## Background
Small clinics and veterinary practices operate in rooms whose ceilings can't carry a lamp. They need a mobile surgical light: a floor-standing lamp that staff roll to the table, brake, and aim with one hand during the operation.

## Goals
- At least 40,000 lx at the wound, with the beams meeting 0.8 to 1.0 m from the lit face. A hand in the light must not black out the field.
- The head moves up and down by at least 750 mm. Facing straight ahead, its centre stays at least 250 mm in front of the base at every height.
- The head turns at least 270 degrees about the vertical and in tilt.
- Moving it up or down takes at most 50 N at the handle, and it stays where it is released.
- The surgeon's handle comes off without a tool and withstands steam at 134 °C.

## Constraints
- 600 lamps a year.
- The base fits a 620 mm square with the castors turned any way. The head is at most 600 mm across.
- Whole lamp at most 70 kg. Where mass and stability conflict, stability comes first.
- It stays upright under a level pull of 50 N at the handle, sideways or forward, with the head and castors in their worst positions, and on a 5 degree slope.
- People put a foot on the base: 1,000 N.
- Mains of 100 to 240 V through an IEC 60320 C14 inlet. No more than 24 V above the base.
- Rooms up to 40 °C. All outer surfaces are wiped with disinfectant.
- IEC 60601-1 applies, including its push test.

---

## Reach against tipping

The brief pulls two ways. The head must stand well ahead of a small base, and the lamp must not tip when somebody pulls the handle. I start with the reach.

An arm that swings up and down on a fixed pole gives the travel. I stop it 35 degrees either side of level, where it still reaches forward by 0.82 of its length. The pole's top socket stands 61 mm ahead of the pole's foot, the joints at the arm's ends add 50 mm each, and the castor pedals can sweep to 457 mm ahead. With 40 mm allowed for the head's offset in its yokes, 250 mm of clear reach needs an arm of about 715 mm. I take 770 mm between pivots. The travel is then 2 × 770 × sin 35° = 883 mm.

The base is a U, 510 mm wide, with its long legs forward. The castors stand 448 mm apart and trail by 28 mm, so when they trail inward the side lever is 224 − 28 = 196 mm. A lamp of 89 kg then resists 873 N × 0.196 m = 171 Nm. A 50 N pull at 1.87 m takes 94 Nm, and the rest covers the weight of the arm and head hanging out to one side. Two stop pins limit the swing to about 30 degrees either side of straight ahead, which keeps that overhang small.

With the pedals swept round, that takes 618 of the 620 mm, and more of the floor where staff stand. A base 456 mm wide would put the castors 394 mm apart, and the same 171 Nm would then need 103 kg. Forward, the lamp holds a pull of about 55 N, or 53 N with the lit face turned up and the handle at 1.95 m. A third ballast plate of 14 kg, 0.22 m behind the front wheels' contact, would add 30 Nm, or 16 N, but the lamp is too heavy already.

The ballast is plain steel, placed low: two 25 mm plates bolted under a 12 mm chassis (about 28 kg) and four ribs on edge above it (13 kg). The plates reach further to the left, because the pole's neck leans right. Two more ribs, 4 mm thick, run along each side over the legs (5 kg in all), clear of the castor stems and cover posts. All ribs stand 1 mm under the cover, so a foot across the deck's ribs or on a leg lands on steel. Without the leg ribs, only 2.5 mm of ABS would bear it there. A heel can still meet bare ABS in the 91 mm gap over the supply, in the 65 mm gaps on either side of it and on the last 85 mm of the deck. All need a steel bridge.

The pole is 38 × 3 steel tube. Arm and head put about 130 Nm on it and the pull adds 80 Nm. That is 210 Nm on a section modulus of 2,680 mm³, or 78 MPa where it leaves its sleeve, against a yield of 235 MPa. It is joined at 1,040 mm on an internal spigot, so that the base cover can slide down over the lower length.

## Carrying the head's weight

The hanging weight turns the arm down with about 104 Nm when level and 85 Nm at the stops. A counterweight on a 300 mm tail would have to be 35 kg, at a height of 1.9 m, where it does most harm. A spring inside the arm adds far less.

A load link is pinned to the rear knuckle 30 mm above the pivot. It pulls a rod through a seat welded in the arm, and a nut on the rod squeezes a coil spring against that seat. The spring has 8 mm wire, 40 mm outside diameter and 38 active coils, so about 32.5 N/mm. It works between 407 and 373 mm from a free length of 497 mm, which gives 2.9 to 4.0 kN. When level, 3.52 kN × 30 mm = 106 Nm. At the stops it gives 83 to 84 Nm, so the balance is out by about 2 Nm at most. Friction washers at the pivots, about 17 Nm by estimate, hold that easily.

The wire is the tight spot: 8 × 4,035 × 32 / (π × 8³) = 642 MPa, times 1.40 for curvature, is 900 MPa. That calls for oil-tempered silicon-chrome spring steel, shot peened and preset. Plain spring wire won't do.

Two levelling links make a parallelogram with the arm and keep the front joint upright. The clevis and a shoulder on the rod meet the spring seat and form the two end stops.

## Aiming without drift

Two quarter-circle yokes of 25 × 1.5 steel tube carry the head, with their axes meeting near its centre of mass, so the brakes hold little torque. A fork would need a second arc and another bearing. One arc is enough: 150 N of weight and downward pull at 0.36 m is 54 Nm, or 88 MPa against a yield of 235 MPa.

Each swivel is a hollow spindle in two PTFE-lined bushes, with one to three sprung brass brake pads. The cable runs through the spindles, so a stop pin limits each yoke swivel to 320 degrees. On the two hanging swivels a safety screw in a groove backs up the circlip.

## Forty-eight beams through one point

Many small sources over a wide face keep the field lit round a hand. I use 48 LEDs behind bought 33 mm collimators, on rings of 87, 131 and 179 mm radius. To meet at 900 mm, the outer beams must lean 11 degrees and the inner ones 5.3. On one flat board the outer LEDs would have to stand 12 × tan 11° = 2.3 mm off their lenses' axes. Instead, eight boards lean 8 degrees on the folded petals of one aluminium carrier, and the offset that remains is under 1 mm.

Each board runs six LEDs at about 18 V and 0.295 A, 42 W in all, with its own current sink, so an LED that fails open leaves seven zones lit. At 100 lm/W, with half the light inside a 200 mm spot, I expect about 67,000 lx.

The heat goes from the carrier through the head's aluminium spine and a ring into the spun aluminium shell. With 0.19 m² of back and 10 W/m²K, the shell runs about 22 K over the room. At 40 °C that makes 62 °C, and IEC 60601-1 allows 56 °C on metal touched for some seconds, so each board's current sink has a thermistor and cuts the current as the board warms, set to keep the shell's hottest spot within 56 °C. About 30 W and 48,000 lx would remain, with nothing in hand: the 10 W/m²K is a guess and the shell is hottest at the ring, so the light left with 56 °C there has to be measured. At the full 42 W the lens feet would reach 86 °C in a 40 °C room, so the lenses are polycarbonate, not acrylic.

An 8 mm aluminium spine joins the head to its swivel and carries the rim on spokes. Foam tape seals window, shell and swivel boss, and an O-ring seals the handle post. The handle is a PPSU sleeve held by a sprung pin behind its guard.

## Making 600 a year

- Chassis, ballast, ribs, links and spine are laser cut. Pins, spindles and hubs are turned.
- The upper pole and the yokes are bent tube, welded and powder coated. The lower pole is straight tube.
- Base cover and skirt are vacuum formed in flame-retardant ABS. They are large and shallow enough for one wall and 3 degrees of draft.
- Rim, lens masks, control case, rear hood and handle sleeve are injection moulded, because they need bosses, collars or walls on several sides.
- One investment-cast aluminium knuckle serves both ends of the arm.
- Castors, 24 V supply, inlet, lenses, bushes, clevis and display are bought.

## Order of assembly

The ballast, supply, skirt and castors go on the chassis first. Then come the lower pole, the cover slid down over it, and the neck. In the arm, the links go in from the rear, followed by the rod and the slack spring. The nut is wound on with the arm at its upper stop, and the front knuckle is pinned last. The arm hangs in the pole socket and the yokes hang on the arm. The head closes from both sides round its boss: spine and light unit, rim with window, handle post, then shell.

## Check

- Illuminance: to be tested, 67,000 lx estimated, 48,000 lx in a 40 °C room if the shell's hottest spot allows it. Beams meet at 900 mm, between 800 and 1,000: met. Shadow of a hand: to be tested.
- Travel 883 mm against 750: met. Reach about 295 mm at the stops against 250: met without the feet, which may stand at most 45 mm ahead of the pedals' sweep.
- Turn and tilt 320 degrees against 270: met.
- Hand force: to be tested, up to 43 N estimated. No drift: to be tested with the friction washers.
- Handle: comes off by a button, and PPSU suits 134 °C steam: met.
- Base 618 × 562 mm with the castors swept round: has to be measured, with 2 mm in hand. Head 515 mm over its boss against 600: met.
- Mass: missed, about 89 kg against 70. Only some 2 kg more could leave the plates before the forward pull falls to 50 N, so this stays open until the buyer says whether he takes 89 kg.
- Pull of 50 N: to be tested, 58 N sideways and 53 N forward estimated with the lit face turned up. Slope: to be tested, 10 degrees estimated.
- Foot on the base: missed at the castors. A front one bears up to about half the lamp when the head hangs out to its side, so a foot over it makes 1,000 + 873 / 2 = 1,437 N, and they are rated for 70 kg, or 687 N. Castors for at least 150 kg with no wider sweep must go in. The cover is to be tested, once bridged: steel ribs carry the legs and most of the deck.
- C14 inlet, 100 to 240 V, 24 V above the base: met.
- 40 °C room and wiping: seals, temperatures, and the ABS and polycarbonate under disinfectant to be tested.
- IEC 60601-1 push test: missed. 15% of the weight is 131 N, so braking must let down feet that clear the castors' sweep. 131 N at 1.5 m and the overhang (57 Nm at the upper stop, 10 more with the arm level) call for (196 + 67) Nm / 873 N = 301 mm to each side. The square ends at 310 mm, so some ballast may have to go back; fore and aft has to be worked out against the 250 mm of reach.
- Rest of IEC 60601-1: not shown. Earth bonding, insulation, leakage current and the 10 degree tilt for transport have to be tested, and the safety factors of knuckles and welds worked out.

Three more weak spots. Even with its arm lowered the lamp is 2,069 mm high and won't pass a 2.0 m door; a shorter pole would, at the cost of light height over the table, and the buyer has yet to choose. The spring wire has little stress in hand. If it breaks, its halves should close up on the rod by a coil at most and push on, about 10 Nm weaker against 17 Nm of friction; an arm must still be tried with a spring sawn in two before it goes in, the nut wound as far as for a whole one, and given a fall lock if it drops. The film strip that slides under the rear hood has to be tried on the first arm, above all near the upper stop.

The model doesn't have the feet, the stronger castors or the deck's bridges yet. These, the setting of the power limit, the cut-spring trial and the buyer's answers on mass and height all hold up its release.

design.py (build123d, millimetres) builds the pieces and their assembly, and ends with product, the parts list, where each made piece names the folder of its shop programs. Its other words: bodies: what moves as one, the first standing still; joins: how the copies of a body hold; joints: a tree, each at 0 in the pose drawn; after: joints that move first; holds_by: the pair that keeps a setting, or hand, or load; flexible: thin and springy; stops: copies that meet at the end of a range; loops: pins that close a linkage; springs: their two ends; cables: drawn only; order: each copy with the way it comes from, and how far; show: about six seconds of the product at work; comes_out: pulls right out; bends: pressed aside as the other moves; yearly: how many are made in a year; spec: the ratings, loads, sizes and flows of such a product; turn: leaves its place by turning. Part 1 of 3:

FILE: design.py
"""Mobile LED surgical lamp: castor base, swan-neck pole, spring arm, two yokes and a head of 48 LEDs."""
from math import asin, atan2, cos, degrees, radians, sin, sqrt, tan

from build123d import *


NECK_TURN, SWING, LIFT, YOKE_TURN, TILT = -62, 3, 21, -26, 23
SWING_MIDDLE, SWING_RANGE, LIFT_DOWN, LIFT_UP, SWIVEL_RANGE = -26, 30, 35, 35, 160  # the swing keeps the arm over the legs
CASTOR_TURNS = (-96, -68, -90, -90)

# Base
BASE_W, LEG_W, TIP_Y, NOTCH_Y, NOTCH_BOW, REAR_Y, EAR_Y = 510, 62, -405, -248, 8, 45, 55
COVER_Z, CREST_Y, CREST_Z, RAIL_R, DECK_R, DECK_DROP = 185, -30, 248, 2500, 1400, 0.5
COLLAR_W, COLLAR_L, COLLAR_Y, COLLAR_Z = 98, 76, -7, 256
SKIRT_INSET, SKIRT_TOP, SKIRT_FLOOR, LEG_FLOOR, TUB_Y = 4, 195, 34, 132, (-282, -70)
FORMED, DRAFT = 2.5, 3  # wall and draft of the formed covers
CHASSIS_Z, CHASSIS_T, CHASSIS_INSET = LEG_FLOOR + FORMED, 12, 12.5
DECK_Z, LEG_X = CHASSIS_Z + CHASSIS_T, (BASE_W - LEG_W) / 2
TAIL_W, TAIL_Y = 200, (-120, 30)  # the tub runs on between the rear castors
BALLAST = [(-212, -222), (160, -222), (160, -75), (88, -75), (88, 18), (-88, 18), (-88, -75), (-212, -75)]  # more to the left, against the neck
BALLAST_T, PLATES, BALLAST_BOLTS, BALLAST_WASHER = 25, 2, [(-103, -117), (103, -117)], 4
RIB_X, RIB_Y, RIB_GAP = (-148, -58, 58, 148), (-222, -40), 1  # ballast on edge, which bears a foot on the cover
LEG_RIB_T, LEG_RIB_Y, LEG_RIB_X = 4, (-380, 30), [x + out for x in (-LEG_X, LEG_X) for out in (-14, 14)]  # on both sides of the castor stems and cover posts
CASTORS = [(x, y) for y in (-372, 20) for x in (-LEG_X, LEG_X)]
WHEEL_D, WHEEL_W, TRAIL, FORK_W, FORK_TOP = 75, 24, 28, 46, 128
COVER_POSTS = [(x, y) for x, y in ((LEG_X, -320), (145, -12)) for x in (-x, x)]
COVER_POST_D, COVER_PILOT, COVER_HOLE, STEM_HOLE = 16, (3.3, 16), 4.8, 25
SUPPLY, SUPPLY_Y, SUPPLY_EARS = (80, 130, 35), -140, 146
INLET_X, INLET_Z, INLET_CUT, INLET_DEPTH, INLET_SCREWS = 85, 165, (48, 28), 28, 58  # IEC 60320 C14 module
EARTH_STUD, DRAIN_D, DRAINS = (103, -40), 6, [(0, -150), (0, 0)]

# Pole
POLE_D, POLE_WALL, POLE_FOOT, POLE_JOINT = 38, 3, 170, 1040
POLE_SEAL_D, POLE_SEAL_LIP, POLE_SEAL_HOLE = 50, 2, 44
SLEEVE_TOP, SLEEVE_NECK, SLEEVE_BORE = COLLAR_Z - 6, 50, 38.3
SLEEVE_D, SLEEVE_NECK_L, SLEEVE_STEP, SLEEVE_PASSAGE, SLEEVE_WIRE_Z = 54, 10, 44, 24, 159  # under the cover
KEY_Z, KEY_HOLE, CLAMP_Z = 190, 8.5, 222  # one screw keys the pole to the legs, the other clamps it
SPIGOT_D, SPIGOT_BORE, SPIGOT_DOWN, SPIGOT_COLLAR, SPIGOT_UP = 31.7, 18, 100, 4, 40
JOINT_TURN, JOINT_HOLES = -135, [(0, -37), (-100, -37), (-100, -75)]  # angle, height
NECK_START, NECK_BACK, NECK_R1, NECK_RUN, NECK_R2, NECK_SWEEP, NECK_TAIL = 1400, 6, 600, 360, 200, 56, 38
SOCKET_AHEAD, SOCKET_Z = 69, 1923

# Swivels
SOCKET_D, POLE_SOCKET_L, YOKE_SOCKET_L, SOCKET_ROOM = 46, 144, 118, 38
HUB_D, HUB_L, HUB_TUBE, HUB_EDGE, HOUSING_D, HOUSING_L, HOUSING_ROOM, BOSS_ROOM = 44, 46, 25, 4, 48, 92, 36, 30
HUB_ROOM, HUB_FLOOR = 28, -12  # the wires turn their corner here, behind a plug
BIG, SMALL = 25, 20  # spindles
JOURNAL, STOP_R, GROOVE_D = {BIG: 80, SMALL: 50}, {BIG: 19, SMALL: 18}, {BIG: 23.9, SMALL: 19}  # grooves to DIN 471
BUSH_WALL, BUSH_L, BUSH_FIT, SHIM, CLIP_T, RUN_PLAY, CABLE_BORE = 1.5, 15, 0.06, 1, 1.2, 0.05, 12  # bushes to ISO 3547
SPINDLE_ROOT, SPINDLE_END, SPINDLE_SCREW, END_PLAY = 34, 6, 17, {BIG: 0.5, SMALL: 0.3}
SAFETY_Z, SAFETY_GROOVE, SAFETY_W, POLE_SAFETY, YOKE_SAFETY = 52, 21, 7, 130, 54  # a screw in a groove backs up the circlip
DOWEL_SEAT, DOWEL_OVER = 4.98, 0.007  # m6 dowels in seats reamed undersize
STOP_PIN, STOP_PIN_L, STOP_OUT, STOP_SLOT, STOP_DEPTH, KNUCKLE_STOPS = 5, 20, 4.5, 5.2, 4, (-65, 65)  # two pins share the swing's stop
BRAKE_D, BRAKE_L, PAD_D, PAD_L, PAD_HORN, DISC_H = 10, 5, 8.8, 3, 1.2, 2.7  # screws M10 x 1
POLE_BUSH, POLE_BRAKES, YOKE_BRAKES = 16, [(-3, 10), (2, 39)], [(-126, 25), (140, 25), (140, 41)]  # angle, height
SIDE_BRAKES, BOSS_BRAKES, WIRE_HOLE = [(40, 25), (130, 25)], [(0, 29)], 10
CONNECTOR, CONNECTOR_Z = (10, 22, 8), 104  # in both sockets, where the lamp parts for packing

# Spring arm
ARM_L, ARM_W, ARM_TOP, ARM_BOTTOM, ARM_CORNER, CHEEK_R, CHEEK_BLEND = 770, 50, 20, -40, 4, 40, 40
ARM_T, CHEEK_T, TUBE_START, TUBE_MITRE, LINK_SLOT, LINK_SLOT_END, ACCESS_D = 2, 3, 24, 30, 10, 86, 13  # stock tube 60 x 50 x 2
HATCH, HATCH_X, LID, LID_T, LID_PITCH = (60, 36), 625, (96, 42), 1.5, (78, 26)  # on top of the arm, over the preload nut
HOOD_W, HOOD_TIP, HOOD_END, HOOD_SCREWS, HOOD_SHEET = 49, 66, 92, [(83, y) for y in (-12, 12)], 1  # over both joints, from that angle on to the roof
HOOD_R, HOOD_FOOT, HOOD_WALL = 40.5, 76, 2  # the rear one is a ramp over the load link
STRIP_W, STRIP_T, STRIP_ROOT, STRIP_KINK, STRIP_R, STRIP_L = 43.2, 0.3, (-32, -12), 5, 10, 60  # slides under the rear hood
SHROUD_START, SHROUD_BAND, SHROUD_TONGUE, SHROUD_LEG = 25, (STRIP_W, 65), (8, 81), (5.3, 130)  # turns under the front hood; width and arc
KNUCKLE_W, KNUCKLE_R, OFFSET, ELBOW_R, ELBOW_EDGE = 46, 38, 50, 40, 22
EYE_W, EYE_RELIEF, EYE_NOSE, EYE_BOSS_D, EYE_BOSS_W = 32, 42, 23, 32, 39.9  # the knuckle between the cheeks
SLOT_W, SLOT_FLOOR, PIVOT_D, PIVOT_SEAT, PASSAGE_D = 8.4, -11, 12, 14, 8
FRICTION_D, FRICTION_T, FRICTION_DISC = 30, 2, 1.25
CAP_D, CAP_T, CAP_DISH, CAP_STUD, CAP_HOLES = 34, 3, 27, 12, 18
CRANK_R, LINK_PIN, LINK_PIN_L, LINK_PLAY, LINK_SEAT, LINK_EYE, LINK_H = 30, 10, 43, 0.03, 12, 18, 12
E_GROOVE, E_CLIP_D, E_CLIP_T, E_CLIP_GAP, E_CLIP_Y, E_CLIP_TURN = (8, 1.05), 16, 1, 7, 3.5, 40  # DIN 6799 8, at both walls of the knuckle's slot
LOAD_L, LOAD_T, LEVEL_T, LEVEL_Y = 130, 8, 5, 19  # the load link above the pivot, a levelling link in each lower corner
CLEVIS_L, CLEVIS_W, SHOE_L, SHOE_T, SHOE_BORE, SLIDE_PLAY = 40, 20, 24, 6, 9.9, 0.2
ROD_Z, ROD_D, ROD_JOURNAL, ROD_STUD, ROD_THREAD, ROD_L = -3.5, 16, 12, 15, 120, 540
SEAT_W, SEAT_T, SEAT_SLOT, GUIDE_T, LINER_D, LINER_L = 30, 12, (12.4, 32), 8, 22, 360
DUCT_D, DUCT_Y, DUCT_Z, DUCT_X = 6, 19.98, 14.98, (85, 700)
NUT_D, NUT_T, NUT_FLATS, NUT_HEX, NUT_HOLES, TOMMY_D, TOMMY_DEPTH, NUT_BEARING, NUT_WASHER = 36, 12, 24, 8, 12, 5, 6, 4, 6
SPRING_D, SPRING_WIRE, SPRING_COILS, SPRING_FREE, SPRING_L = 40, 8, 38, 497, 400

# Yokes
YOKE_D, YOKE_WALL, YOKE_TUBE, YOKE_DROP, UPPER_REACH, UPPER_R = 25, 1.5, 94, 359, 361, 372
SIDE_FACE, LOWER_DROP, LOWER_R, HEAD_X, HEAD_UP = 296, 259, 300, 19, 35

# Control box
BOX_W, BOX_TOP, BOX_BOTTOM, BOX_H, BOX_WALL, BOX_X, BOX_TILT = 130, 33, -87, 32, 2.5, -349, 18
LOOP_W, LOOP_TOP, LOOP_BOTTOM, LOOP_FOOT = 88, -50, -72, 4
BOX_FLAT, BACK_T, BOX_MOUNTS, BOX_WIRE = 22.8, 3, (25, 76), 63
BOX_SCREWS = [(x, y) for x in (-56.5, 56.5) for y in (24.5, -77)]
PANEL, PANEL_Y, PANEL_T, FILM_T, DISPLAY, DISPLAY_X, DISPLAY_STAND = (104, 42), -5, 0.6, 0.15, (38, 32), 26, 7
KEY, KEYS = 13, [(x, PANEL_Y + y) for x in (-37, -13) for y in (-9, 9)]
KEY_FIELD = (20, 36)
KEYMAT, KEYMAT_X, KEYMAT_SQUEEZE, SWITCH_H, KEY_GAP = (50, 42), -25, 0.4, 5, 0.15  # the gap only takes up the switches' solder and tolerance
CONTROL, CONTROL_Y, CONTROL_Z, BOARD_T = (116, 60), -12, 18, 1.6
CONTROL_SCREWS = [(x, y) for x in (-53.5, 53.5) for y in (-37, 13)]
CONTROL_PLUGS = [(7, -35), (-8, -35), (-24, -35)]  # supply, and both ends of the ring of zones

# Head: z runs from the rim's face to the back, y toward the boss
OPENING_R, RIM_FACE_R, RIM_R, RIM_CONE, RIM_H = 195, 221, 243, 36, 53
GRIP_AT, GRIP_SPAN, GRIP_Z, GRIP_R, GRIP_DEPTH = -50, 54, 19, 30, 4
SHELL_R, SHELL_T, SHELL_EDGE, SHELL_SHOULDER, SHELL_CORNER, SHELL_FLAT, SHELL_Z = 245.5, 1.5, 43, 79, 13, 60, 97
RIM_WALL, RIM_FLARE, SEAL_W, SEAL_T = 3, 0.6, 8, 3  # the shell laps over the rim, on foam that is squeezed by a third
WINDOW_R, WINDOW_T, GASKET_W, GASKET_T = 205.5, 2, 9, 3  # foam tape that bonds the window to the rim
WINDOW_Z = RIM_WALL + GASKET_T
ZONES, LEAN, FOLD, CARRIER_Z, CARRIER_T, THERMAL_T = 8, 8, 50, 56, 3, 0.5
FOCUS, LENS_FOCAL = 900, 12  # each LED stands off its lens's axis, so that all 48 beams meet
LENS_RINGS = ((87, 1), (131, 2), (179, 3))  # radius, lenses in a zone
LENS_D, LENS_HOLE, LENS_H, LENS_FLANGE, MASK_T, MASK_R, MASK_SEAM = 33, 31, 17, 2, 2, 202, 0.25
MASK_Z = BOARD_T + LENS_H + 0.1 + MASK_T
MODULE_SCREWS, LED_PLUGS = [(u, way * v) for u, v in ((57, 21), (130, 23)) for way in (-1, 1)], [(96, -43), (96, 43)]
RIM_POST_R, RIM_POST_D, RIM_POST_AT, RIM_BOSS_Z, RIM_HOLE, INSERT_HOLE, INSERT_L = 212, 10, (79, 101, 162, 234, 306, 18), 14, 5, 5, 8
RIM_POST_BORE = 4.3  # ISO 273 fine, so that the post bears on its insert
BOSS_D, BOSS_L, BOSS_Z, BOSS_EDGE, BOSS_FLAT_L = 60, 60, 43, 7, 22
SPINE_T, SPINE_W, SPINE_SCREW_X, RING_D, RING_BORE, RING_PCD = 8, 58, 19, 84, 54, 69
SPINE_Z, SPOKE_W, FAN_Y, TERMINAL, TERMINAL_Y = CARRIER_Z + CARRIER_T, 20, -95, (26, 18, 12), 150
CENTRE_D, POST_D, POST_COLLAR, POST_CORD, POST_GLAND = 98, 24, 32, 3, 2.4
CATCH_Z, CATCH_D, CATCH_TIP, CATCH_LEAD, CATCH_SEAT, CATCH_FLOOR, CATCH_STROKE = -9, 8, 18.2, 2.6, 10, -6, 5  # behind the guard; from the post's axis
CATCH_SPRING_D, CATCH_WIRE, CATCH_FREE, CATCH_L = 7, 0.7, 18, CATCH_SEAT - 2 - CATCH_FLOOR
FLANGE_D, FLANGE_Z, HANDLE_END, HANDLE_ROOT, HANDLE_TIP, HANDLE_WALL = 112, -14, -125, 33, 27, 2.5
HANDLE_MOUTH, HANDLE_KEY_L = 1, 10  # the catch's screw stands proud, as a key for the handle's collar

ON_FLOOR, HANGING = (Align.CENTER, Align.CENTER, Align.MIN), (Align.CENTER, Align.CENTER, Align.MAX)
FLIP = Rot(180, 0, 0)
PITCH = {3: 0.5, 4: 0.7, 5: 0.8, 6: 1, 8: 1.25, 10: 1.5, 12: 1.75, 16: 2}


def polar(r, angle):
    return r * cos(radians(angle)), r * sin(radians(angle))


def radial(r, angle, z):
    """A place on a cylinder, its z pointing outward."""
    return Rot(0, 0, angle) * Pos(r, 0, z) * Rot(0, 90, 0)


def side(x, y, z):
    """A place on a side face, its z pointing away from the middle plane."""
    return Pos(x, y, z) * Rot(-90 if y > 0 else 90, 0, 0)


def slider_x(lift):
    """How far along the arm the load link holds the clevis pin."""
    up, ahead = polar(CRANK_R, lift)
    return ahead + sqrt(LOAD_L**2 - (up - ROD_Z) ** 2)


def crown(radius, y):
    return CREST_Z - radius + sqrt(radius**2 - (y - CREST_Y) ** 2)


SEAT_X = slider_x(LIFT_UP) + CLEVIS_L  # the clevis meets the seat at the highest position
ROD_NECK = SEAT_X + SEAT_T - slider_x(-LIFT_DOWN) - CLEVIS_L  # the rod's shoulder meets it at the lowest
ROOM_TOP, ROOM_FLOOR = ARM_TOP - ARM_T - ROD_Z, ARM_BOTTOM + ARM_T - ROD_Z  # the inside of the arm, from the rod
TUBE_SLANT = (ARM_TOP - ARM_BOTTOM) * tan(radians(TUBE_MITRE))
PIVOT_L = ARM_W + 2 * FRICTION_DISC
ACCESS = polar(CRANK_R, LIFT_UP - 90)  # where the wound spring holds the levelling links' front eyes
LID_SCREWS = [(x * LID_PITCH[0] / 2, y * LID_PITCH[1] / 2) for x in (-1, 1) for y in (-1, 1)]
ROOF_SCREWS = [*((HATCH_X + x, y) for x, y in LID_SCREWS), *HOOD_SCREWS, *((ARM_L - x, y) for x, y in HOOD_SCREWS)]
BLEND_AT = degrees(asin((ARM_TOP + CHEEK_BLEND) / (CHEEK_R + CHEEK_BLEND)))  # where the cheek's round ends
SHROUD_FINGERS = [(0, *SHROUD_BAND), (0, *SHROUD_TONGUE), *((way * (STRIP_W - SHROUD_LEG[0]) / 2, *SHROUD_LEG) for way in (-1, 1))]
BOSS_FACE = LOWER_DROP + HEAD_UP - HUB_TUBE - SHIM
SPINE_SCREW_Y = BOSS_FACE - BOSS_L + BOSS_FLAT_L / 2
LEDS = [((x + MASK_Z * sin(radians(LEAN))) / cos(radians(LEAN)) - FOLD, y)
        for r, n in LENS_RINGS for x, y in (polar(r, (k - (n - 1) / 2) * 360 / ZONES / n) for k in range(n))]
PETAL = Pos(FOLD, 0, CARRIER_Z - CARRIER_T) * Rot(0, LEAN, 0) * Pos(0, 0, CARRIER_T)
MODULE = PETAL * FLIP * Pos(0, 0, THERMAL_T)
MODULES = [Rot(0, 0, 90 + (k + 0.5) * 360 / ZONES) * MODULE for k in range(ZONES)]
RIM_POSTS, RIM_POST_L = [polar(RIM_POST_R, at) for at in RIM_POST_AT], SPINE_Z - RIM_BOSS_Z
RING_SCREWS, SHELL_SCREWS = ([polar(RING_PCD / 2, start + 90 * k) for k in range(4)] for start in (0, 45))
COVER_POST_L = [crown(r, y) - low - FORMED - DECK_Z for r, low, (_, y) in zip((RAIL_R, DECK_R), (0, DECK_DROP), COVER_POSTS[::2])]
COVER_POST_MITRE = [degrees(asin((CREST_Y - y) / r)) for r, (_, y) in zip((RAIL_R, DECK_R), COVER_POSTS[::2])]
INLET = Pos(INLET_X, REAR_Y - SKIRT_INSET - (SKIRT_TOP - INLET_Z) * tan(radians(DRAFT)), INLET_Z) * Rot(-90 - DRAFT, 0, 0)
CHASSIS_TAPS = {12: CASTORS, 10: BALLAST_BOLTS, 4: [EARTH_STUD, (0, SUPPLY_Y - SUPPLY_EARS / 2), (0, SUPPLY_Y + SUPPLY_EARS / 2)]}
BOX_WIRE_X = -SIDE_FACE - BOX_WIRE - BOX_X
BOX_FACING = -90 - BOX_TILT  # the flat of the side housing, round from the tube


# Features shared by several pieces
def turned(outline, rounds=()):
    """Revolves an outline of (radius, z); rounds: (index of a corner, radius)."""
    with BuildSketch(Plane.XZ) as section:
        Polygon(*outline, align=None)
        for k, r in rounds:
            fillet(section.vertices().sort_by_distance(outline[k])[0], r)
    with BuildPart() as body:
        add(section.sketch)
        revolve(axis=Axis.Z)
    return body.part


def tapped(d, depth):
    """A blind thread, drilled three pitches deeper."""
    Hole(d / 2, depth)
    Hole((d - PITCH[d]) / 2, depth + 3 * PITCH[d])


def reamed(d, depth):
    """A blind seat, drilled a little deeper."""
    Hole(d / 2, depth)
    Hole(round(d, 1) / 2 - 0.1, depth + 1)


def mirrored(half):
    return [*half, *((x, -y) for x, y in reversed(half))]


# Base
def base_plan(inset):
    """The U of the base, with two long legs ahead and two short ones behind."""
    outer, inner, notch, ear = BASE_W / 2 - inset, BASE_W / 2 - LEG_W + inset, NOTCH_Y + inset, BASE_W / 2 - LEG_W + inset / 6
    half = [(inner, notch), (inner, TIP_Y + inset), (outer, TIP_Y + inset), (outer, EAR_Y - inset), (ear, EAR_Y - inset), (ear - 28, REAR_Y - inset)]
    with BuildSketch() as plan:
        with BuildLine():
            Polyline(*half, *((-x, y) for x, y in reversed(half)))
            ThreePointArc((-inner, notch), (0, notch + NOTCH_BOW), (inner, notch))
        make_face()
    return plan.sketch


def upright(part):
    return [e for e in part.edges() if abs(e.tangent_at(0.5).Z) > 0.9]


def make_chassis():
    with BuildPart() as chassis:
        with BuildSketch() as plan:
            add(base_plan(CHASSIS_INSET))
            fillet(plan.vertices(), 12)
            Circle(SLEEVE_STEP / 2 + 0.15, mode=Mode.SUBTRACT)
        extrude(amount=CHASSIS_T)
        for d, places in (*CHASSIS_TAPS.items(), (COVER_HOLE, COVER_POSTS)):
            with Locations(*places):
                Hole(d / 2)
    return chassis.part


def make_ballast():
    with BuildPart() as plate:
        with BuildSketch() as outline:
            Polygon(*BALLAST, align=None)
            fillet(outline.vertices(), 12)
        extrude(amount=BALLAST_T)
        with Locations(*BALLAST_BOLTS):
            Hole(5.5)
    return plate.part


def make_rib(span, radius, drop, thickness):
    """Stands on the chassis and follows the crown of the cover: x runs to the back, y up."""
    front, rear = span
    top = [(y, crown(radius, y) - drop - FORMED - RIB_GAP - DECK_Z) for y in (rear, (front + rear) / 2, front)]
    with BuildPart() as rib:
        with BuildSketch() as outline:
            with BuildLine():
                Polyline(top[2], (front, 0), (rear, 0), top[0])
                ThreePointArc(*top)
            make_face()
            fillet(outline.vertices().filter_by_position(Axis.Y, 1, CREST_Z), 12)
        extrude(amount=thickness)
    return rib.part


def make_ballast_rib():
    return make_rib(RIB_Y, DECK_R, DECK_DROP, BALLAST_T)


def make_leg_rib():
    return make_rib(LEG_RIB_Y, RAIL_R, 0, LEG_RIB_T)

def skirt_body(wall=0, top=SKIRT_TOP):
    """The skirt's outside, or with a wall its room."""
    front, rear = TUB_Y[0] + wall, TUB_Y[1] - wall
    steps = [(front - 8, LEG_FLOOR + wall), (front, SKIRT_FLOOR + wall), (rear, SKIRT_FLOOR + wall), (rear + 8, LEG_FLOOR + wall)]
    with BuildPart() as tub:
        extrude(Pos(0, 0, SKIRT_FLOOR - 1) * base_plan(SKIRT_INSET + wall), top - SKIRT_FLOOR + 1, dir=(0, 0, 1))
        draft([f for f in tub.faces() if abs(f.normal_at().Z) < 0.1], Plane.XY.offset(SKIRT_TOP), -DRAFT)
        corners = upright(tub)
        hollow = [e for e in corners if abs(e.center().X) < LEG_X - LEG_W / 2 or abs(e.center().Y - NOTCH_Y) < 30]
        fillet([e for e in corners if e not in hollow], 12 - wall)
        fillet([min(upright(tub), key=lambda e: (e.center() - h.center()).length) for h in hollow], 18 + wall)
        with BuildSketch(Plane.YZ) as profile:
            Polygon((TIP_Y, top), (TIP_Y, LEG_FLOOR + wall), *steps, (EAR_Y, LEG_FLOOR + wall), (EAR_Y, top), align=None)
            for k, corner in enumerate(steps):
                fillet(profile.vertices().sort_by_distance(corner)[0], 12 - wall if k in (1, 2) else 8 + wall)
        extrude(amount=BASE_W, both=True, mode=Mode.INTERSECT)
        fillet(tub.faces().sort_by(Axis.Z)[0].edges().filter_by(lambda e: abs(e.center().X) > LEG_X + 3), 6 - wall)
    with BuildPart() as tail:
        with BuildSketch(Plane.XY.offset(LEG_FLOOR + 5)):
            with Locations((0, sum(TAIL_Y) / 2)):
                RectangleRounded(TAIL_W - 2 * wall, TAIL_Y[1] - TAIL_Y[0] - 2 * wall, 20 - wall)
        extrude(amount=SKIRT_FLOOR + wall - LEG_FLOOR - 4.5, taper=DRAFT)
        fillet(tail.edges().group_by(Axis.Z)[0], 8 - wall)
    return tub.part + tail.part

def make_skirt():
    with BuildPart() as skirt:
        add(skirt_body())
        add(skirt_body(FORMED), mode=Mode.SUBTRACT)
        for d, places in ((STEM_HOLE, CASTORS), (COVER_HOLE, COVER_POSTS)):
            with Locations(*[(x, y, CHASSIS_Z + 1) for x, y in places]):
                Hole(d / 2, 5)
        with Locations(*[(x, y, SKIRT_FLOOR + FORMED + 1) for x, y in DRAINS]):
            Hole(DRAIN_D / 2, 5)
        with BuildSketch(Plane(INLET)):
            RectangleRounded(*INLET_CUT, 2.5)
            with GridLocations(INLET_SCREWS, 0, 2, 1):
                Circle(1.7)
        extrude(amount=5, both=True, mode=Mode.SUBTRACT)
    return skirt.part


def crowned(plan, radius, top, wall):
    """A drafted block of the cover, its top an arc from back to front."""
    with BuildPart() as block:
        extrude(Pos(0, 0, COVER_Z) * plan, COLLAR_Z - COVER_Z, taper=DRAFT)
        with Locations(Pos(0, CREST_Y, top - radius) * Rot(0, 90, 0)):
            Cylinder(radius - wall, 2 * BASE_W, mode=Mode.INTERSECT)
        fillet([e for e in block.edges() if min(v.Z for v in e.vertices()) > COVER_Z + 5], 7 - wall)
    return block.part


def cover_body(wall=0):
    """The cover's outside, or with a wall its room: a rail over each pair of legs, the deck between them, the collar."""
    with BuildSketch() as rail:
        with Locations((LEG_X, (TIP_Y + EAR_Y) / 2)):
            RectangleRounded(LEG_W - 2 * wall, EAR_Y - TIP_Y - 2 * wall, 14 - wall)
    with BuildSketch() as deck:
        add(base_plan(wall + 0.3))
        with Locations((0, NOTCH_Y - 50 + wall)):
            Rectangle(2 * (LEG_X + 10 - wall), 500, align=(Align.CENTER, Align.MIN), mode=Mode.INTERSECT)
        hollow = [v for v in deck.vertices() if abs(v.X) < LEG_X - LEG_W / 2 or abs(v.Y - NOTCH_Y) < 30]
        fillet([v for v in deck.vertices() if v not in hollow], 13 - wall)
        fillet([deck.vertices().sort_by_distance(v)[0] for v in hollow], 14 + wall)
    with BuildPart() as collar:
        with BuildSketch(Plane.XY.offset(CREST_Z - 10)):
            with Locations((0, COLLAR_Y)):
                RectangleRounded(COLLAR_W - 2 * wall, COLLAR_L - 2 * wall, 36 - wall)
        extrude(amount=COLLAR_Z - CREST_Z + 10 - wall, taper=10)
        fillet(collar.edges().group_by(Axis.Z)[-1], 5 - wall)
    with BuildPart() as body:
        add(crowned(rail.sketch, RAIL_R, CREST_Z, wall))
        mirror(about=Plane.YZ)
        add([crowned(deck.sketch, DECK_R, CREST_Z - DECK_DROP, wall), collar.part])
    return body.part


def make_base_cover():
    with BuildPart() as cover:
        add(cover_body())
        add(cover_body(FORMED), mode=Mode.SUBTRACT)
        Hole(POLE_SEAL_HOLE / 2)
    return cover.part


def make_post(d, length, mitre, pilot, depth):
    """A plastic post, glued by its mitred end under a formed cover."""
    with BuildPart() as post:
        Cylinder(d / 2, length + d, align=ON_FLOOR)
        split(bisect_by=Plane(Pos(0, 0, length) * Rot(mitre, 0, 0)), keep=Keep.BOTTOM)
        with Locations(FLIP):
            Hole(pilot / 2, depth)
    return post.part


def make_front_post():
    return make_post(COVER_POST_D, COVER_POST_L[0], COVER_POST_MITRE[0], *COVER_PILOT)


def make_rear_post():
    return make_post(COVER_POST_D, COVER_POST_L[1], COVER_POST_MITRE[1], *COVER_PILOT)


def make_pole_sleeve():
    top, seat = SLEEVE_TOP - CHASSIS_Z, POLE_FOOT - CHASSIS_Z
    with BuildPart() as sleeve:
        add(turned([(SLEEVE_PASSAGE / 2, 0), (SLEEVE_STEP / 2, 0), (SLEEVE_STEP / 2, CHASSIS_T), (SLEEVE_D / 2, CHASSIS_T),
                    (SLEEVE_D / 2, top - SLEEVE_NECK_L), (SLEEVE_NECK / 2, top - SLEEVE_NECK_L), (SLEEVE_NECK / 2, top),
                    (SLEEVE_BORE / 2 + 1, top), (SLEEVE_BORE / 2, top - 1), (SLEEVE_BORE / 2, seat), (SLEEVE_PASSAGE / 2, seat)]))
        with Locations(*[radial(SLEEVE_D / 2, -90, z - CHASSIS_Z) for z in (KEY_Z, CLAMP_Z)]):
            Hole(4, 12)
        with Locations(radial(SLEEVE_D / 2, -90, SLEEVE_WIRE_Z - CHASSIS_Z)):
            Hole(WIRE_HOLE / 2, 20)
    return sleeve.part


# Pole
def make_lower_pole():
    with BuildPart() as pole:
        Cylinder(POLE_D / 2, POLE_JOINT - POLE_FOOT, align=HANGING)
        Hole(POLE_D / 2 - POLE_WALL)
        with Locations(*[radial(POLE_D / 2, *at) for at in JOINT_HOLES]):
            CounterSinkHole(2.25, 4.6, 6, 90)
        with Locations(radial(POLE_D / 2, -90 - JOINT_TURN, KEY_Z - POLE_JOINT)):
            Hole(KEY_HOLE / 2, 6)
    return pole.part


def make_pole_spigot():
    r, up = SPIGOT_D / 2, SPIGOT_COLLAR + SPIGOT_UP
    with BuildPart() as spigot:
        add(turned([(SPIGOT_BORE / 2, -SPIGOT_DOWN), (r - 1, -SPIGOT_DOWN), (r, 1 - SPIGOT_DOWN), (r, 0), (POLE_D / 2, 0), (POLE_D / 2, SPIGOT_COLLAR),
                    (r, SPIGOT_COLLAR), (r, up - 1), (r - 1, up), (SPIGOT_BORE / 2, up)]))
        with Locations(*[radial(POLE_D / 2, *at) for at in JOINT_HOLES]):
            Hole(2, 12)
    return spigot.part


def neck_path():
    with BuildLine(Plane.XZ) as path:
        leg = Line((0, POLE_JOINT + SPIGOT_COLLAR), (0, NECK_START))
        back = JernArc(leg @ 1, leg % 1, NECK_R1, NECK_BACK)
        run = Line(back @ 1, back @ 1 + (back % 1) * NECK_RUN)
        bow = JernArc(run @ 1, run % 1, NECK_R2, -NECK_SWEEP)
        Line(bow @ 1, bow @ 1 + (bow % 1) * NECK_TAIL)
    return path.wire()


def bent_tube(path, d, wall, copes):
    """A tube along a path, its ends coped to the hubs that they are welded to."""
    with BuildPart() as tube:
        with BuildSketch(Plane(path @ 0, z_dir=path % 0)):
            Circle(d / 2)
            Circle(d / 2 - wall, mode=Mode.SUBTRACT)
        sweep(path=path)
        for place, hub in copes:
            with Locations(place):
                Cylinder(hub / 2, 120, mode=Mode.SUBTRACT)
    return tube.part


def make_upper_pole():
    return bent_tube(neck_path(), POLE_D, POLE_WALL, [(Pos(SOCKET_AHEAD, 0, (neck_path() @ 1).Z), SOCKET_D)])


# Swivels: a housing's face lies at z = 0, and its spindle comes in along +z
def swivel_seat(spindle, outside, length, room, brakes, reach, middles=(180,)):
    """Cuts the bush seat, the room for the circlip, the brake threads and the slots of the stop pins."""
    with Locations(FLIP):
        Hole(spindle / 2 + BUSH_WALL, length)
    with Locations((0, 0, length)):
        Hole(room / 2, length - JOURNAL[spindle])
    with Locations(*[radial(outside / 2, *brake) for brake in brakes]):
        Hole(BRAKE_D / 2, outside / 2 - 5)
    with BuildSketch() as slot:
        for middle in middles:
            SlotArc(Edge.make_circle(STOP_R[spindle], start_angle=middle - reach, end_angle=middle + reach), STOP_SLOT)
    extrude(slot.sketch, STOP_DEPTH, dir=(0, 0, 1), mode=Mode.SUBTRACT)


def make_pole_socket():
    with BuildPart() as socket:
        Cylinder(SOCKET_D / 2, POLE_SOCKET_L, align=ON_FLOOR)
        swivel_seat(BIG, SOCKET_D, POLE_SOCKET_L, SOCKET_ROOM, POLE_BRAKES, SWING_RANGE, [at + SWING_MIDDLE for at in KNUCKLE_STOPS])
        with Locations(radial(SOCKET_D / 2, POLE_SAFETY, SAFETY_Z)):
            Hole(2.5, 12)
        with Locations(radial(SOCKET_D / 2, 180, YOKE_TUBE)):
            Hole(WIRE_HOLE / 2, 8)
    return socket.part


def make_yoke_socket():
    with BuildPart() as socket:
        Cylinder(SOCKET_D / 2, YOKE_SOCKET_L, align=ON_FLOOR)
        swivel_seat(BIG, SOCKET_D, YOKE_SOCKET_L, SOCKET_ROOM, YOKE_BRAKES, SWIVEL_RANGE, KNUCKLE_STOPS[:1])
        with Locations(radial(SOCKET_D / 2, YOKE_SAFETY, SAFETY_Z)):
            Hole(2.5, 12)
        with Locations(radial(SOCKET_D / 2, 0, YOKE_TUBE)):
            Hole(WIRE_HOLE / 2, 8)
    return socket.part


def make_side_housing():
    with BuildPart() as housing:
        Cylinder(HOUSING_D / 2, HOUSING_L, align=ON_FLOOR)
        swivel_seat(SMALL, HOUSING_D, HOUSING_L, HOUSING_ROOM, SIDE_BRAKES, SWIVEL_RANGE)
        with Locations(radial(HOUSING_D / 2, 0, UPPER_REACH - SIDE_FACE)):
            Hole(WIRE_HOLE / 2, 11)
        with Locations(radial(BOX_FLAT, BOX_FACING, HOUSING_L / 2)):
            Box(HOUSING_L, 30, 5, align=ON_FLOOR, mode=Mode.SUBTRACT)
        with Locations(*[radial(BOX_FLAT, BOX_FACING, z) for z in BOX_MOUNTS]):
            Hole(2, 12)
        with Locations(radial(BOX_FLAT, BOX_FACING, BOX_WIRE)):
            Hole(WIRE_HOLE / 2, 9)
    return housing.part


def journal_outline(d):
    """A spindle from its mate's face to its end, with the groove of DIN 471 and a chamfered mouth for the wires."""
    r, groove = (d - RUN_PLAY) / 2, JOURNAL[d] + 2 * SHIM + END_PLAY[d] - 0.1
    end = JOURNAL[d] + SHIM + SPINDLE_END
    return [(r, 0), (r, groove), (GROOVE_D[d] / 2, groove), (GROOVE_D[d] / 2, groove + 1.3), (r, groove + 1.3), (r, end - 1), (r - 1, end),
            (CABLE_BORE / 2 + 1, end), (CABLE_BORE / 2, end - 1)]


def make_spindle():
    r = BIG / 2 + 0.02
    with BuildPart() as spindle:
        add(turned([(CABLE_BORE / 2, -SPINDLE_ROOT), (r - 1, -SPINDLE_ROOT), (r, 1 - SPINDLE_ROOT), (r, 0), *journal_outline(BIG)]))
        add(Pos(0, 0, SHIM + SAFETY_Z - SAFETY_W / 2) * make_ring(SAFETY_GROOVE, BIG + 1, SAFETY_W), mode=Mode.SUBTRACT)
        with Locations(radial(r, 90, -SPINDLE_SCREW)):
            Hole(2.5, 9)
    return spindle.part


def make_yoke_hub():
    with BuildPart() as hub:
        add(turned([(HUB_ROOM / 2, -HUB_L), (HUB_D / 2, -HUB_L), (HUB_D / 2, 0), *journal_outline(SMALL), (CABLE_BORE / 2, HUB_FLOOR), (HUB_ROOM / 2, HUB_FLOOR)], [(1, HUB_EDGE)]))
        with Locations(radial(HUB_D / 2, 0, -HUB_TUBE)):
            Hole(WIRE_HOLE / 2, HUB_D / 2)
        with Locations((STOP_R[SMALL], 0, 0)):
            reamed(DOWEL_SEAT, STOP_PIN_L - STOP_OUT)
    return hub.part


def make_pad(journal):
    """Hollowed to its journal, so that it bears on its whole face."""
    with BuildPart() as pad:
        with Locations((0, 0, PAD_L)):
            Cylinder(PAD_D / 2, PAD_L + PAD_HORN, align=HANGING)
        with Locations(side(0, 0, -journal / 2) * Rot(0, 90, 0)):
            Hole(journal / 2)
    return pad.part


def make_brake_pad():
    return make_pad(BIG)


def make_hub_brake_pad():
    return make_pad(SMALL)


def yoke_path(reach, drop, radius):
    """An arc in the XZ plane, from the axis of one hub at (-reach, 0) to that of the other at (0, drop)."""
    with BuildLine(Plane.XZ) as path:
        RadiusArc((-reach, 0), (0, drop), radius if drop > 0 else -radius)
    return path.wire()


def upper_path():
    return yoke_path(UPPER_REACH, YOKE_DROP, UPPER_R)


def lower_path():
    return yoke_path(SIDE_FACE - SHIM - HUB_TUBE + HEAD_X, -LOWER_DROP, LOWER_R)


def make_yoke(path, side_hub, end_hub):
    return bent_tube(path, YOKE_D, YOKE_WALL, [(Pos(path @ 0) * Rot(0, 90, 0), side_hub), (Pos(path @ 1), end_hub)])


def make_upper_yoke():
    return make_yoke(upper_path(), HOUSING_D, SOCKET_D)


def make_lower_yoke():
    return make_yoke(lower_path(), HUB_D, HUB_D)


# Spring arm: x along it, the rear pivot at the origin
def knuckle_casting(stock=0):
    """An elbow for the spindle, and a thinner eye that lies between the links and the cheeks."""
    back = -OFFSET - KNUCKLE_W / 2
    with BuildPart() as casting:
        with BuildSketch(Plane.XZ) as profile:
            Polygon((0, KNUCKLE_R + stock), (back, KNUCKLE_R + stock), (back, -KNUCKLE_R), (0, -KNUCKLE_R), align=None)
            fillet(profile.vertices().sort_by_distance((back, -KNUCKLE_R))[0], ELBOW_R)
        extrude(amount=KNUCKLE_W / 2, both=True)
        fillet([e for e in casting.edges() if abs(e.center().Y) > 1 and e.center().X < -1 and e.center().Z < KNUCKLE_R - 1], ELBOW_EDGE)
        with Locations(side(0, EYE_W / 2, 0), side(0, -EYE_W / 2, 0)):
            Cylinder(EYE_RELIEF, KNUCKLE_W, align=ON_FLOOR, mode=Mode.SUBTRACT)
            Box(2 * EYE_NOSE, 2 * EYE_RELIEF, KNUCKLE_W, align=ON_FLOOR, mode=Mode.SUBTRACT)
        Cylinder(KNUCKLE_R, EYE_W, rotation=(90, 0, 0))
        Cylinder(EYE_BOSS_D / 2, EYE_BOSS_W + 2 * stock, rotation=(90, 0, 0))
    return casting.part


def make_knuckle():
    """One casting serves both ends of the arm: the front one hangs upside down."""
    with BuildPart() as knuckle:
        add(knuckle_casting())
        with Locations((SLOT_FLOOR, 0, 0)):
            Box(60, SLOT_W, 100, align=(Align.MIN, Align.CENTER, Align.CENTER), mode=Mode.SUBTRACT)
        for d, z in ((PIVOT_SEAT, 0), (LINK_PIN, CRANK_R), (LINK_PIN, -CRANK_R)):
            with Locations(side(0, KNUCKLE_W / 2, z)):
                Hole(d / 2, KNUCKLE_W)
        with Locations((-OFFSET, 0, KNUCKLE_R)):
            Hole(BIG / 2, SPINDLE_ROOT)
            Hole(CABLE_BORE / 2, KNUCKLE_R + 8)
            with Locations(*[polar(STOP_R[BIG], at) for at in KNUCKLE_STOPS]):
                reamed(DOWEL_SEAT, STOP_PIN_L - STOP_OUT)
        with Locations(radial(SLOT_FLOOR, 0, -1)):
            Hole(PASSAGE_D / 2, OFFSET + SLOT_FLOOR)
        with Locations(side(-OFFSET, KNUCKLE_W / 2, KNUCKLE_R - SPINDLE_SCREW)):
            CounterSinkHole(2.75, 5.7, 14, 90)
    return knuckle.part


def seat_slot():
    with BuildSketch() as slot:
        with Locations((SEAT_X + SEAT_T / 2, 0)):
            RectangleRounded(*SEAT_SLOT, 1.6)
    return slot.sketch


def make_arm_tube():
    """Mitred for the cheeks, slotted for the spring seat and the load link, with a hatch over the preload nut."""
    high = ARM_TOP - ARM_BOTTOM
    with BuildPart() as tube:
        with BuildSketch(Plane.YZ):
            with Locations((0, ARM_BOTTOM + high / 2)):
                RectangleRounded(ARM_W, high, ARM_CORNER)
                RectangleRounded(ARM_W - 2 * ARM_T, high - 2 * ARM_T, ARM_CORNER - ARM_T, mode=Mode.SUBTRACT)
        extrude(amount=ARM_L)
        for x, way in ((TUBE_START, 1), (ARM_L - TUBE_START, -1)):
            split(bisect_by=Plane((x, 0, ARM_BOTTOM), z_dir=(way * high, 0, -TUBE_SLANT)))
        extrude(seat_slot(), high, both=True, mode=Mode.SUBTRACT)
        with BuildSketch():
            SlotOverall(2 * LINK_SLOT_END, LINK_SLOT)
            with Locations((HATCH_X, 0)):
                RectangleRounded(*HATCH, 6)
            with Locations(*ROOF_SCREWS):
                Circle(2)
        extrude(amount=ARM_TOP, mode=Mode.SUBTRACT)
    return tube.part


def cheek_outline():
    with BuildSketch() as outline:
        Circle(CHEEK_R)
        Polygon((0, ARM_BOTTOM), (TUBE_START, ARM_BOTTOM), (TUBE_START + TUBE_SLANT, ARM_TOP), (0, ARM_TOP), align=None)
        fillet(outline.vertices().sort_by_distance((CHEEK_R, ARM_TOP))[0], CHEEK_BLEND)
    return outline.sketch


def make_arm_cheek():
    """Round about the pivot and blended into the beam; it is butt welded to the tube."""
    with BuildPart() as cheek:
        extrude(cheek_outline(), CHEEK_T)
        Hole(PIVOT_D / 2)
    return cheek.part


def make_access_cheek():
    """The front link pin goes in through it, with the arm on its upper stop."""
    with BuildPart() as cheek:
        add(make_arm_cheek())
        with Locations(ACCESS):
            Hole(ACCESS_D / 2)
    return cheek.part


def make_arm_lid():
    with BuildPart() as lid:
        with BuildSketch():
            RectangleRounded(*LID, 4)
            with Locations(*LID_SCREWS):
                Circle(2.25, mode=Mode.SUBTRACT)
        extrude(amount=LID_T)
    return lid.part


def hood_body(wall=0):
    """The rear hood's outside, or with a wall its room: a ramp from the knuckle's eye down to the roof."""
    (x, z), up = polar(HOOD_R, HOOD_TIP), HOOD_WALL - wall
    with BuildPart() as body:
        with BuildSketch(Plane.XY.offset(ARM_TOP)):
            with Locations((HOOD_END, 0)):
                Rectangle(HOOD_END - x + wall, HOOD_W - 2 * wall, align=(Align.MAX, Align.CENTER))
        extrude(amount=HOOD_R, taper=0.5)
        with BuildSketch(Plane.XZ):
            Polygon((0, 0), (HOOD_END, 0), (HOOD_END, ARM_TOP + up), (HOOD_FOOT, ARM_TOP + up), (x, z + up), (0, z + up), align=None)
        extrude(amount=HOOD_W, both=True, mode=Mode.INTERSECT)
    return body.part


def make_rear_hood():
    """Its sides stand on the cheeks, and its tail covers the load link's slot."""
    with BuildPart() as hood:
        add(hood_body())
        fillet(hood.edges().filter_by(lambda e: abs(e.center().Y) > 1 and min(v.Z for v in e.vertices()) > ARM_TOP + 1), 1)
        add(hood_body(HOOD_WALL), mode=Mode.SUBTRACT)
        extrude(Plane.XZ * cheek_outline(), HOOD_W, both=True, mode=Mode.SUBTRACT)
        with Locations(*HOOD_SCREWS):
            Hole(2.25)
    return hood.part

def make_hood_strip():
    """Glued by its root to the rear knuckle. It rides on the load link; as the arm sinks, the hood bends it round the eye."""
    with BuildPart() as strip:
        with BuildSketch(Plane.XZ):
            with BuildLine():
                root = Line(*[(x, KNUCKLE_R) for x in STRIP_ROOT])
                kink = JernArc(root @ 1, root % 1, STRIP_R, STRIP_KINK)
                PolarLine(kink @ 1, STRIP_L, STRIP_KINK)
                offset(amount=STRIP_T, side=Side.LEFT)
            make_face()
        extrude(amount=STRIP_W / 2, both=True)
    return strip.part


def make_front_hood():
    """Lies on the edges of the cheeks, and follows their blend down to the roof."""
    with BuildPart() as hood:
        with BuildSketch(Plane.XZ):
            with BuildLine():
                lip = JernArc(polar(CHEEK_R, HOOD_TIP), polar(1, HOOD_TIP - 90), CHEEK_R, BLEND_AT - HOOD_TIP)
                blend = JernArc(lip @ 1, lip % 1, CHEEK_BLEND, 90 - BLEND_AT)
                Line(blend @ 1, (HOOD_END, ARM_TOP))
                offset(amount=HOOD_SHEET, side=Side.LEFT)
            make_face()
        extrude(amount=HOOD_W / 2, both=True)
        with Locations(*HOOD_SCREWS):
            Hole(2.25)
    return hood.part

def make_eye_shroud():
    """Glued round the top of the front knuckle's eye: its tongue shuts the slot, and its legs the gaps beside the cheeks."""
    with BuildPart() as shroud:
        for y, wide, arc in SHROUD_FINGERS:
            with BuildSketch(Plane.XZ):
                with Locations((KNUCKLE_R, y)):
                    Rectangle(HOOD_SHEET, wide, align=(Align.MIN, Align.CENTER))
            revolve(axis=Axis.Z, revolution_arc=arc)
    return shroud.part


def make_spring_seat():
    """Drops through the slots of the tube, and is welded flush in both."""
    with BuildPart() as seat:
        with Locations((0, (ROOM_TOP + ROOM_FLOOR) / 2)):
            Box(SEAT_W, ARM_TOP - ARM_BOTTOM, SEAT_T, align=ON_FLOOR)
        Hole(ROD_JOURNAL / 2 + 0.25)
    return seat.part


def make_rod_guide():
    """Slides on the floor of the tube and carries the front of the spring, between the levelling links and the wire ducts."""
    wall, floor, link = ARM_W / 2 - CHEEK_T - SLIDE_PLAY, ROOM_FLOOR + SLIDE_PLAY, LEVEL_Y - LEVEL_T / 2 - 0.5
    half = [(link, floor), (link, -13.5), (wall, -13.5), (wall, 13.5), (13, 13.5), (6, SPRING_D / 2)]
    with BuildPart() as guide:
        with BuildSketch():
            Polygon(*half, *((-x, y) for x, y in reversed(half)), align=None)
        extrude(amount=GUIDE_T)
        Hole(ROD_D / 2 + SLIDE_PLAY)
    return guide.part


def make_slide_shoe():
    """One each side of the clevis: they lead the load link's side force into the tube."""
    with BuildPart() as shoe:
        with BuildSketch():
            with Locations((0, (ROOM_TOP + ROOM_FLOOR) / 2)):
                RectangleRounded(SHOE_L, ROOM_TOP - ROOM_FLOOR - 2 * SLIDE_PLAY, 2)
        extrude(amount=SHOE_T)
        Hole(SHOE_BORE / 2)
    return shoe.part


def make_spring_rod():
    """From the clevis forward: M10 stud, neck, the length that guides the spring, enough M16 to let the spring right down, and an M8 hole to drive it by."""
    r = ROD_JOURNAL / 2
    with BuildPart() as rod:
        add(turned([(0, -ROD_STUD), (4, -ROD_STUD), (5, 1 - ROD_STUD), (5, -3), (4, -3), (4, 0), (r, 0), (r, ROD_NECK), (ROD_D / 2, ROD_NECK),
                    (ROD_D / 2, ROD_L - 1.5), (ROD_D / 2 - 1.5, ROD_L), (0, ROD_L)]))
        with Locations((0, 0, ROD_L)):
            tapped(8, 12)
    return rod.part


def make_preload_nut():
    """Wound on from slack by a socket through the tube's end, and trimmed by a tommy bar through the hatch."""
    with BuildPart() as nut:
        add(make_ring(ROD_D, NUT_D, NUT_T))
        add(Pos(0, 0, NUT_T) * make_nut(ROD_D, NUT_FLATS, NUT_HEX))
        with Locations(*[radial(NUT_D / 2, k * 360 / NUT_HOLES, NUT_T / 2) for k in range(NUT_HOLES)]):
            Hole(TOMMY_D / 2, TOMMY_DEPTH)
    return nut.part


def make_balance_spring():
    return make_ring(SPRING_D - 2 * SPRING_WIRE, SPRING_D, SPRING_L)


def make_link(length, thickness):
    with BuildPart() as link:
        with BuildSketch() as outline:
            Rectangle(length, LINK_H, align=(Align.MIN, Align.CENTER))
            with Locations((0, 0), (length, 0)):
                Circle(LINK_EYE / 2)
            fillet(outline.vertices().filter_by(lambda v: abs(v.Y) > 1), 6)
        extrude(amount=thickness)
        with Locations((0, 0), (length, 0)):
            Hole(LINK_SEAT / 2)
    return link.part


def make_load_link():
    return make_link(LOAD_L, LOAD_T)


def make_levelling_link():
    return make_link(ARM_L, LEVEL_T)


def make_link_pin():
    """A slip fit, shut in by the cheeks or the tube."""
    with BuildPart() as pin:
        Cylinder((LINK_PIN - LINK_PLAY) / 2, LINK_PIN_L)
        chamfer(pin.edges().filter_by(GeomType.CIRCLE), 0.5)
    return pin.part


def make_front_link_pin():
    """It passes the access hole, so two E-clips keep it in the knuckle."""
    with BuildPart() as pin:
        add(make_link_pin())
        with Locations(*[(0, 0, y - E_GROOVE[1] / 2) for y in (-E_CLIP_Y, E_CLIP_Y)]):
            add(make_ring(E_GROOVE[0], LINK_PIN, E_GROOVE[1]), mode=Mode.SUBTRACT)
    return pin.part


def make_pivot_pin():
    with BuildPart() as pin:
        Cylinder((PIVOT_D - RUN_PLAY) / 2, PIVOT_L)
        chamfer(pin.edges().filter_by(GeomType.CIRCLE), 0.5)
        with Locations(Pos(0, 0, PIVOT_L / 2), FLIP * Pos(0, 0, PIVOT_L / 2)):
            tapped(6, CAP_STUD + 2)
    return pin.part


def make_pivot_cap():
    """Seats on the end of the pin, with thread lock; the disc spring under it presses the cheek on the friction washer."""
    with BuildPart() as cap:
        add(turned([(0, -CAP_STUD), (2.3, -CAP_STUD), (3, 0.7 - CAP_STUD), (3, -2), (2.3, -2), (2.3, 0), (CAP_D / 2, 0), (CAP_D / 2, CAP_T - 1),
                    (CAP_D / 2 - 1, CAP_T), (0, CAP_T)]))
        with Locations((0, 0, CAP_T)):
            Hole(CAP_DISH / 2, 0.5)
            with GridLocations(0, CAP_HOLES, 1, 2):  # for a pin spanner
                Hole(1.25, CAP_T)
    return cap.part


# Control box: z out of its face, the back plate below z = 0
def loop_outline(inset=0):
    with BuildSketch() as outline:
        with Locations((0, (LOOP_TOP + LOOP_BOTTOM) / 2)):
            RectangleRounded(LOOP_W + 2 * inset, LOOP_TOP - LOOP_BOTTOM + 2 * inset, 2 + inset)
    return outline.sketch


def box_body(wall=0):
    """The case's outside, or with a wall its room."""
    high = BOX_H - wall
    with BuildPart() as body:
        with BuildSketch():
            with Locations((0, (BOX_TOP + BOX_BOTTOM) / 2)):
                RectangleRounded(BOX_W - 2 * wall, BOX_TOP - BOX_BOTTOM - 2 * wall, 9 - wall)
        extrude(amount=high, taper=1)
        fillet(body.edges().group_by(Axis.Z)[-1], 5 - wall)
        for outline in (loop_outline(wall), Pos(0, BOX_BOTTOM + LOOP_FOOT - LOOP_TOP) * loop_outline(wall)):
            extrude(outline, high, taper=-1, mode=Mode.SUBTRACT)
    return body.part


def box_windows():
    with BuildSketch() as windows:
        with Locations(*KEYS):
            RectangleRounded(KEY + 0.6, KEY + 0.6, 4.3)
        with Locations((DISPLAY_X, PANEL_Y)):
            RectangleRounded(DISPLAY[0] + 0.8, DISPLAY[1] + 0.8, 1)
    return windows.sketch


def box_bosses():
    """Under the face: long bosses for the back plate, short ones for the board."""
    with BuildPart() as bosses:
        for places, z in ((BOX_SCREWS, 0), (CONTROL_SCREWS, CONTROL_Z + BOARD_T)):
            with BuildSketch(Plane.XY.offset(z)):
                with Locations(*places):
                    Circle(3)
            extrude(amount=BOX_H - BOX_WALL - z + 0.5, taper=-0.5)
            with Locations(*[Pos(x, y, z) * FLIP for x, y in places]):
                Hole(1.15, 9)
    return bosses.part


def box_recess():
    """The seat of the key panel, and the windows in it."""
    with BuildPart() as recess:
        with BuildSketch(Plane.XY.offset(BOX_H - PANEL_T - FILM_T)):
            with Locations((0, PANEL_Y)):
                RectangleRounded(PANEL[0] + 0.6, PANEL[1] + 0.6, 2)
        extrude(amount=1)
        extrude(Pos(0, 0, BOX_H - BOX_WALL) * box_windows(), BOX_WALL)
    return recess.part


def make_box_shell():
    with BuildPart() as shell:
        add(box_body())
        add(box_body(BOX_WALL), mode=Mode.SUBTRACT)
        add(box_bosses())
        add(box_recess(), mode=Mode.SUBTRACT)
    return shell.part


def make_box_back():
    with BuildPart() as back:
        extrude(box_body().faces().sort_by(Axis.Z)[0], BACK_T, dir=(0, 0, 1))
        for d, places in ((3.4, BOX_SCREWS), (4.5, [(-SIDE_FACE - z - BOX_X, 0) for z in BOX_MOUNTS]), (WIRE_HOLE, [(BOX_WIRE_X, 0)])):
            with Locations(*places):
                Hole(d / 2)
    return back.part


def make_panel_film():
    """Clear, unbroken and without glue of its own: it closes the face over keys and display, flush with the case."""
    with BuildPart() as film:
        with BuildSketch():
            with Locations((0, PANEL_Y)):
                RectangleRounded(*PANEL, 2)
        extrude(amount=FILM_T)
    return film.part


def make_key_panel():
    """Self-adhesive on both faces; its windows leave the film free of glue round the keys and over the display."""
    with BuildPart() as panel:
        with BuildSketch():
            with Locations((0, PANEL_Y)):
                RectangleRounded(*PANEL, 2)
            add(box_windows(), mode=Mode.SUBTRACT)
            with Locations(*[(x, PANEL_Y) for x, _ in KEYS[::2]]):
                RectangleRounded(*KEY_FIELD, 5, mode=Mode.SUBTRACT)
        extrude(amount=PANEL_T)
    return panel.part


def make_keymat():
    """Its frame is clamped between board and case; the keys hang on a thin skin over the switches."""
    high = BOX_H - BOX_WALL - CONTROL_Z - BOARD_T
    with BuildPart() as mat:
        with BuildSketch(Plane.XY.offset(-KEYMAT_SQUEEZE)):
            with Locations((KEYMAT_X, PANEL_Y)):
                RectangleRounded(*KEYMAT, 3)
        extrude(amount=high + KEYMAT_SQUEEZE)
        with BuildSketch(Plane.XY.offset(-KEYMAT_SQUEEZE)):
            with Locations((KEYMAT_X, PANEL_Y)):
                RectangleRounded(KEYMAT[0] - 4, KEYMAT[1] - 4, 1)
        extrude(amount=high + KEYMAT_SQUEEZE - 1, mode=Mode.SUBTRACT)
        with BuildSketch(Plane.XY.offset(high)):
            with Locations(*KEYS):
                RectangleRounded(KEY, KEY, 4)
        extrude(amount=BOX_WALL - FILM_T)
        fillet(mat.edges().group_by(Axis.Z)[-1], 1)
        with Locations(*[(x, y, SWITCH_H + KEY_GAP) for x, y in KEYS]):
            Cylinder(2.5, high - SWITCH_H - 1, align=ON_FLOOR)
    return mat.part


def make_control_board():
    with BuildPart() as board:
        with BuildSketch():
            with Locations((0, CONTROL_Y)):
                Rectangle(*CONTROL)
            with Locations(*CONTROL_SCREWS):
                Circle(1.6, mode=Mode.SUBTRACT)
        extrude(amount=BOARD_T)
    return board.part


# Head
def boss_notch(gap):
    with BuildPart() as notch:
        with Locations(side(0, BOSS_FACE - BOSS_L - 1, BOSS_Z)):
            Cylinder(BOSS_D / 2 + gap, BOSS_L, align=ON_FLOOR)
    return notch.part
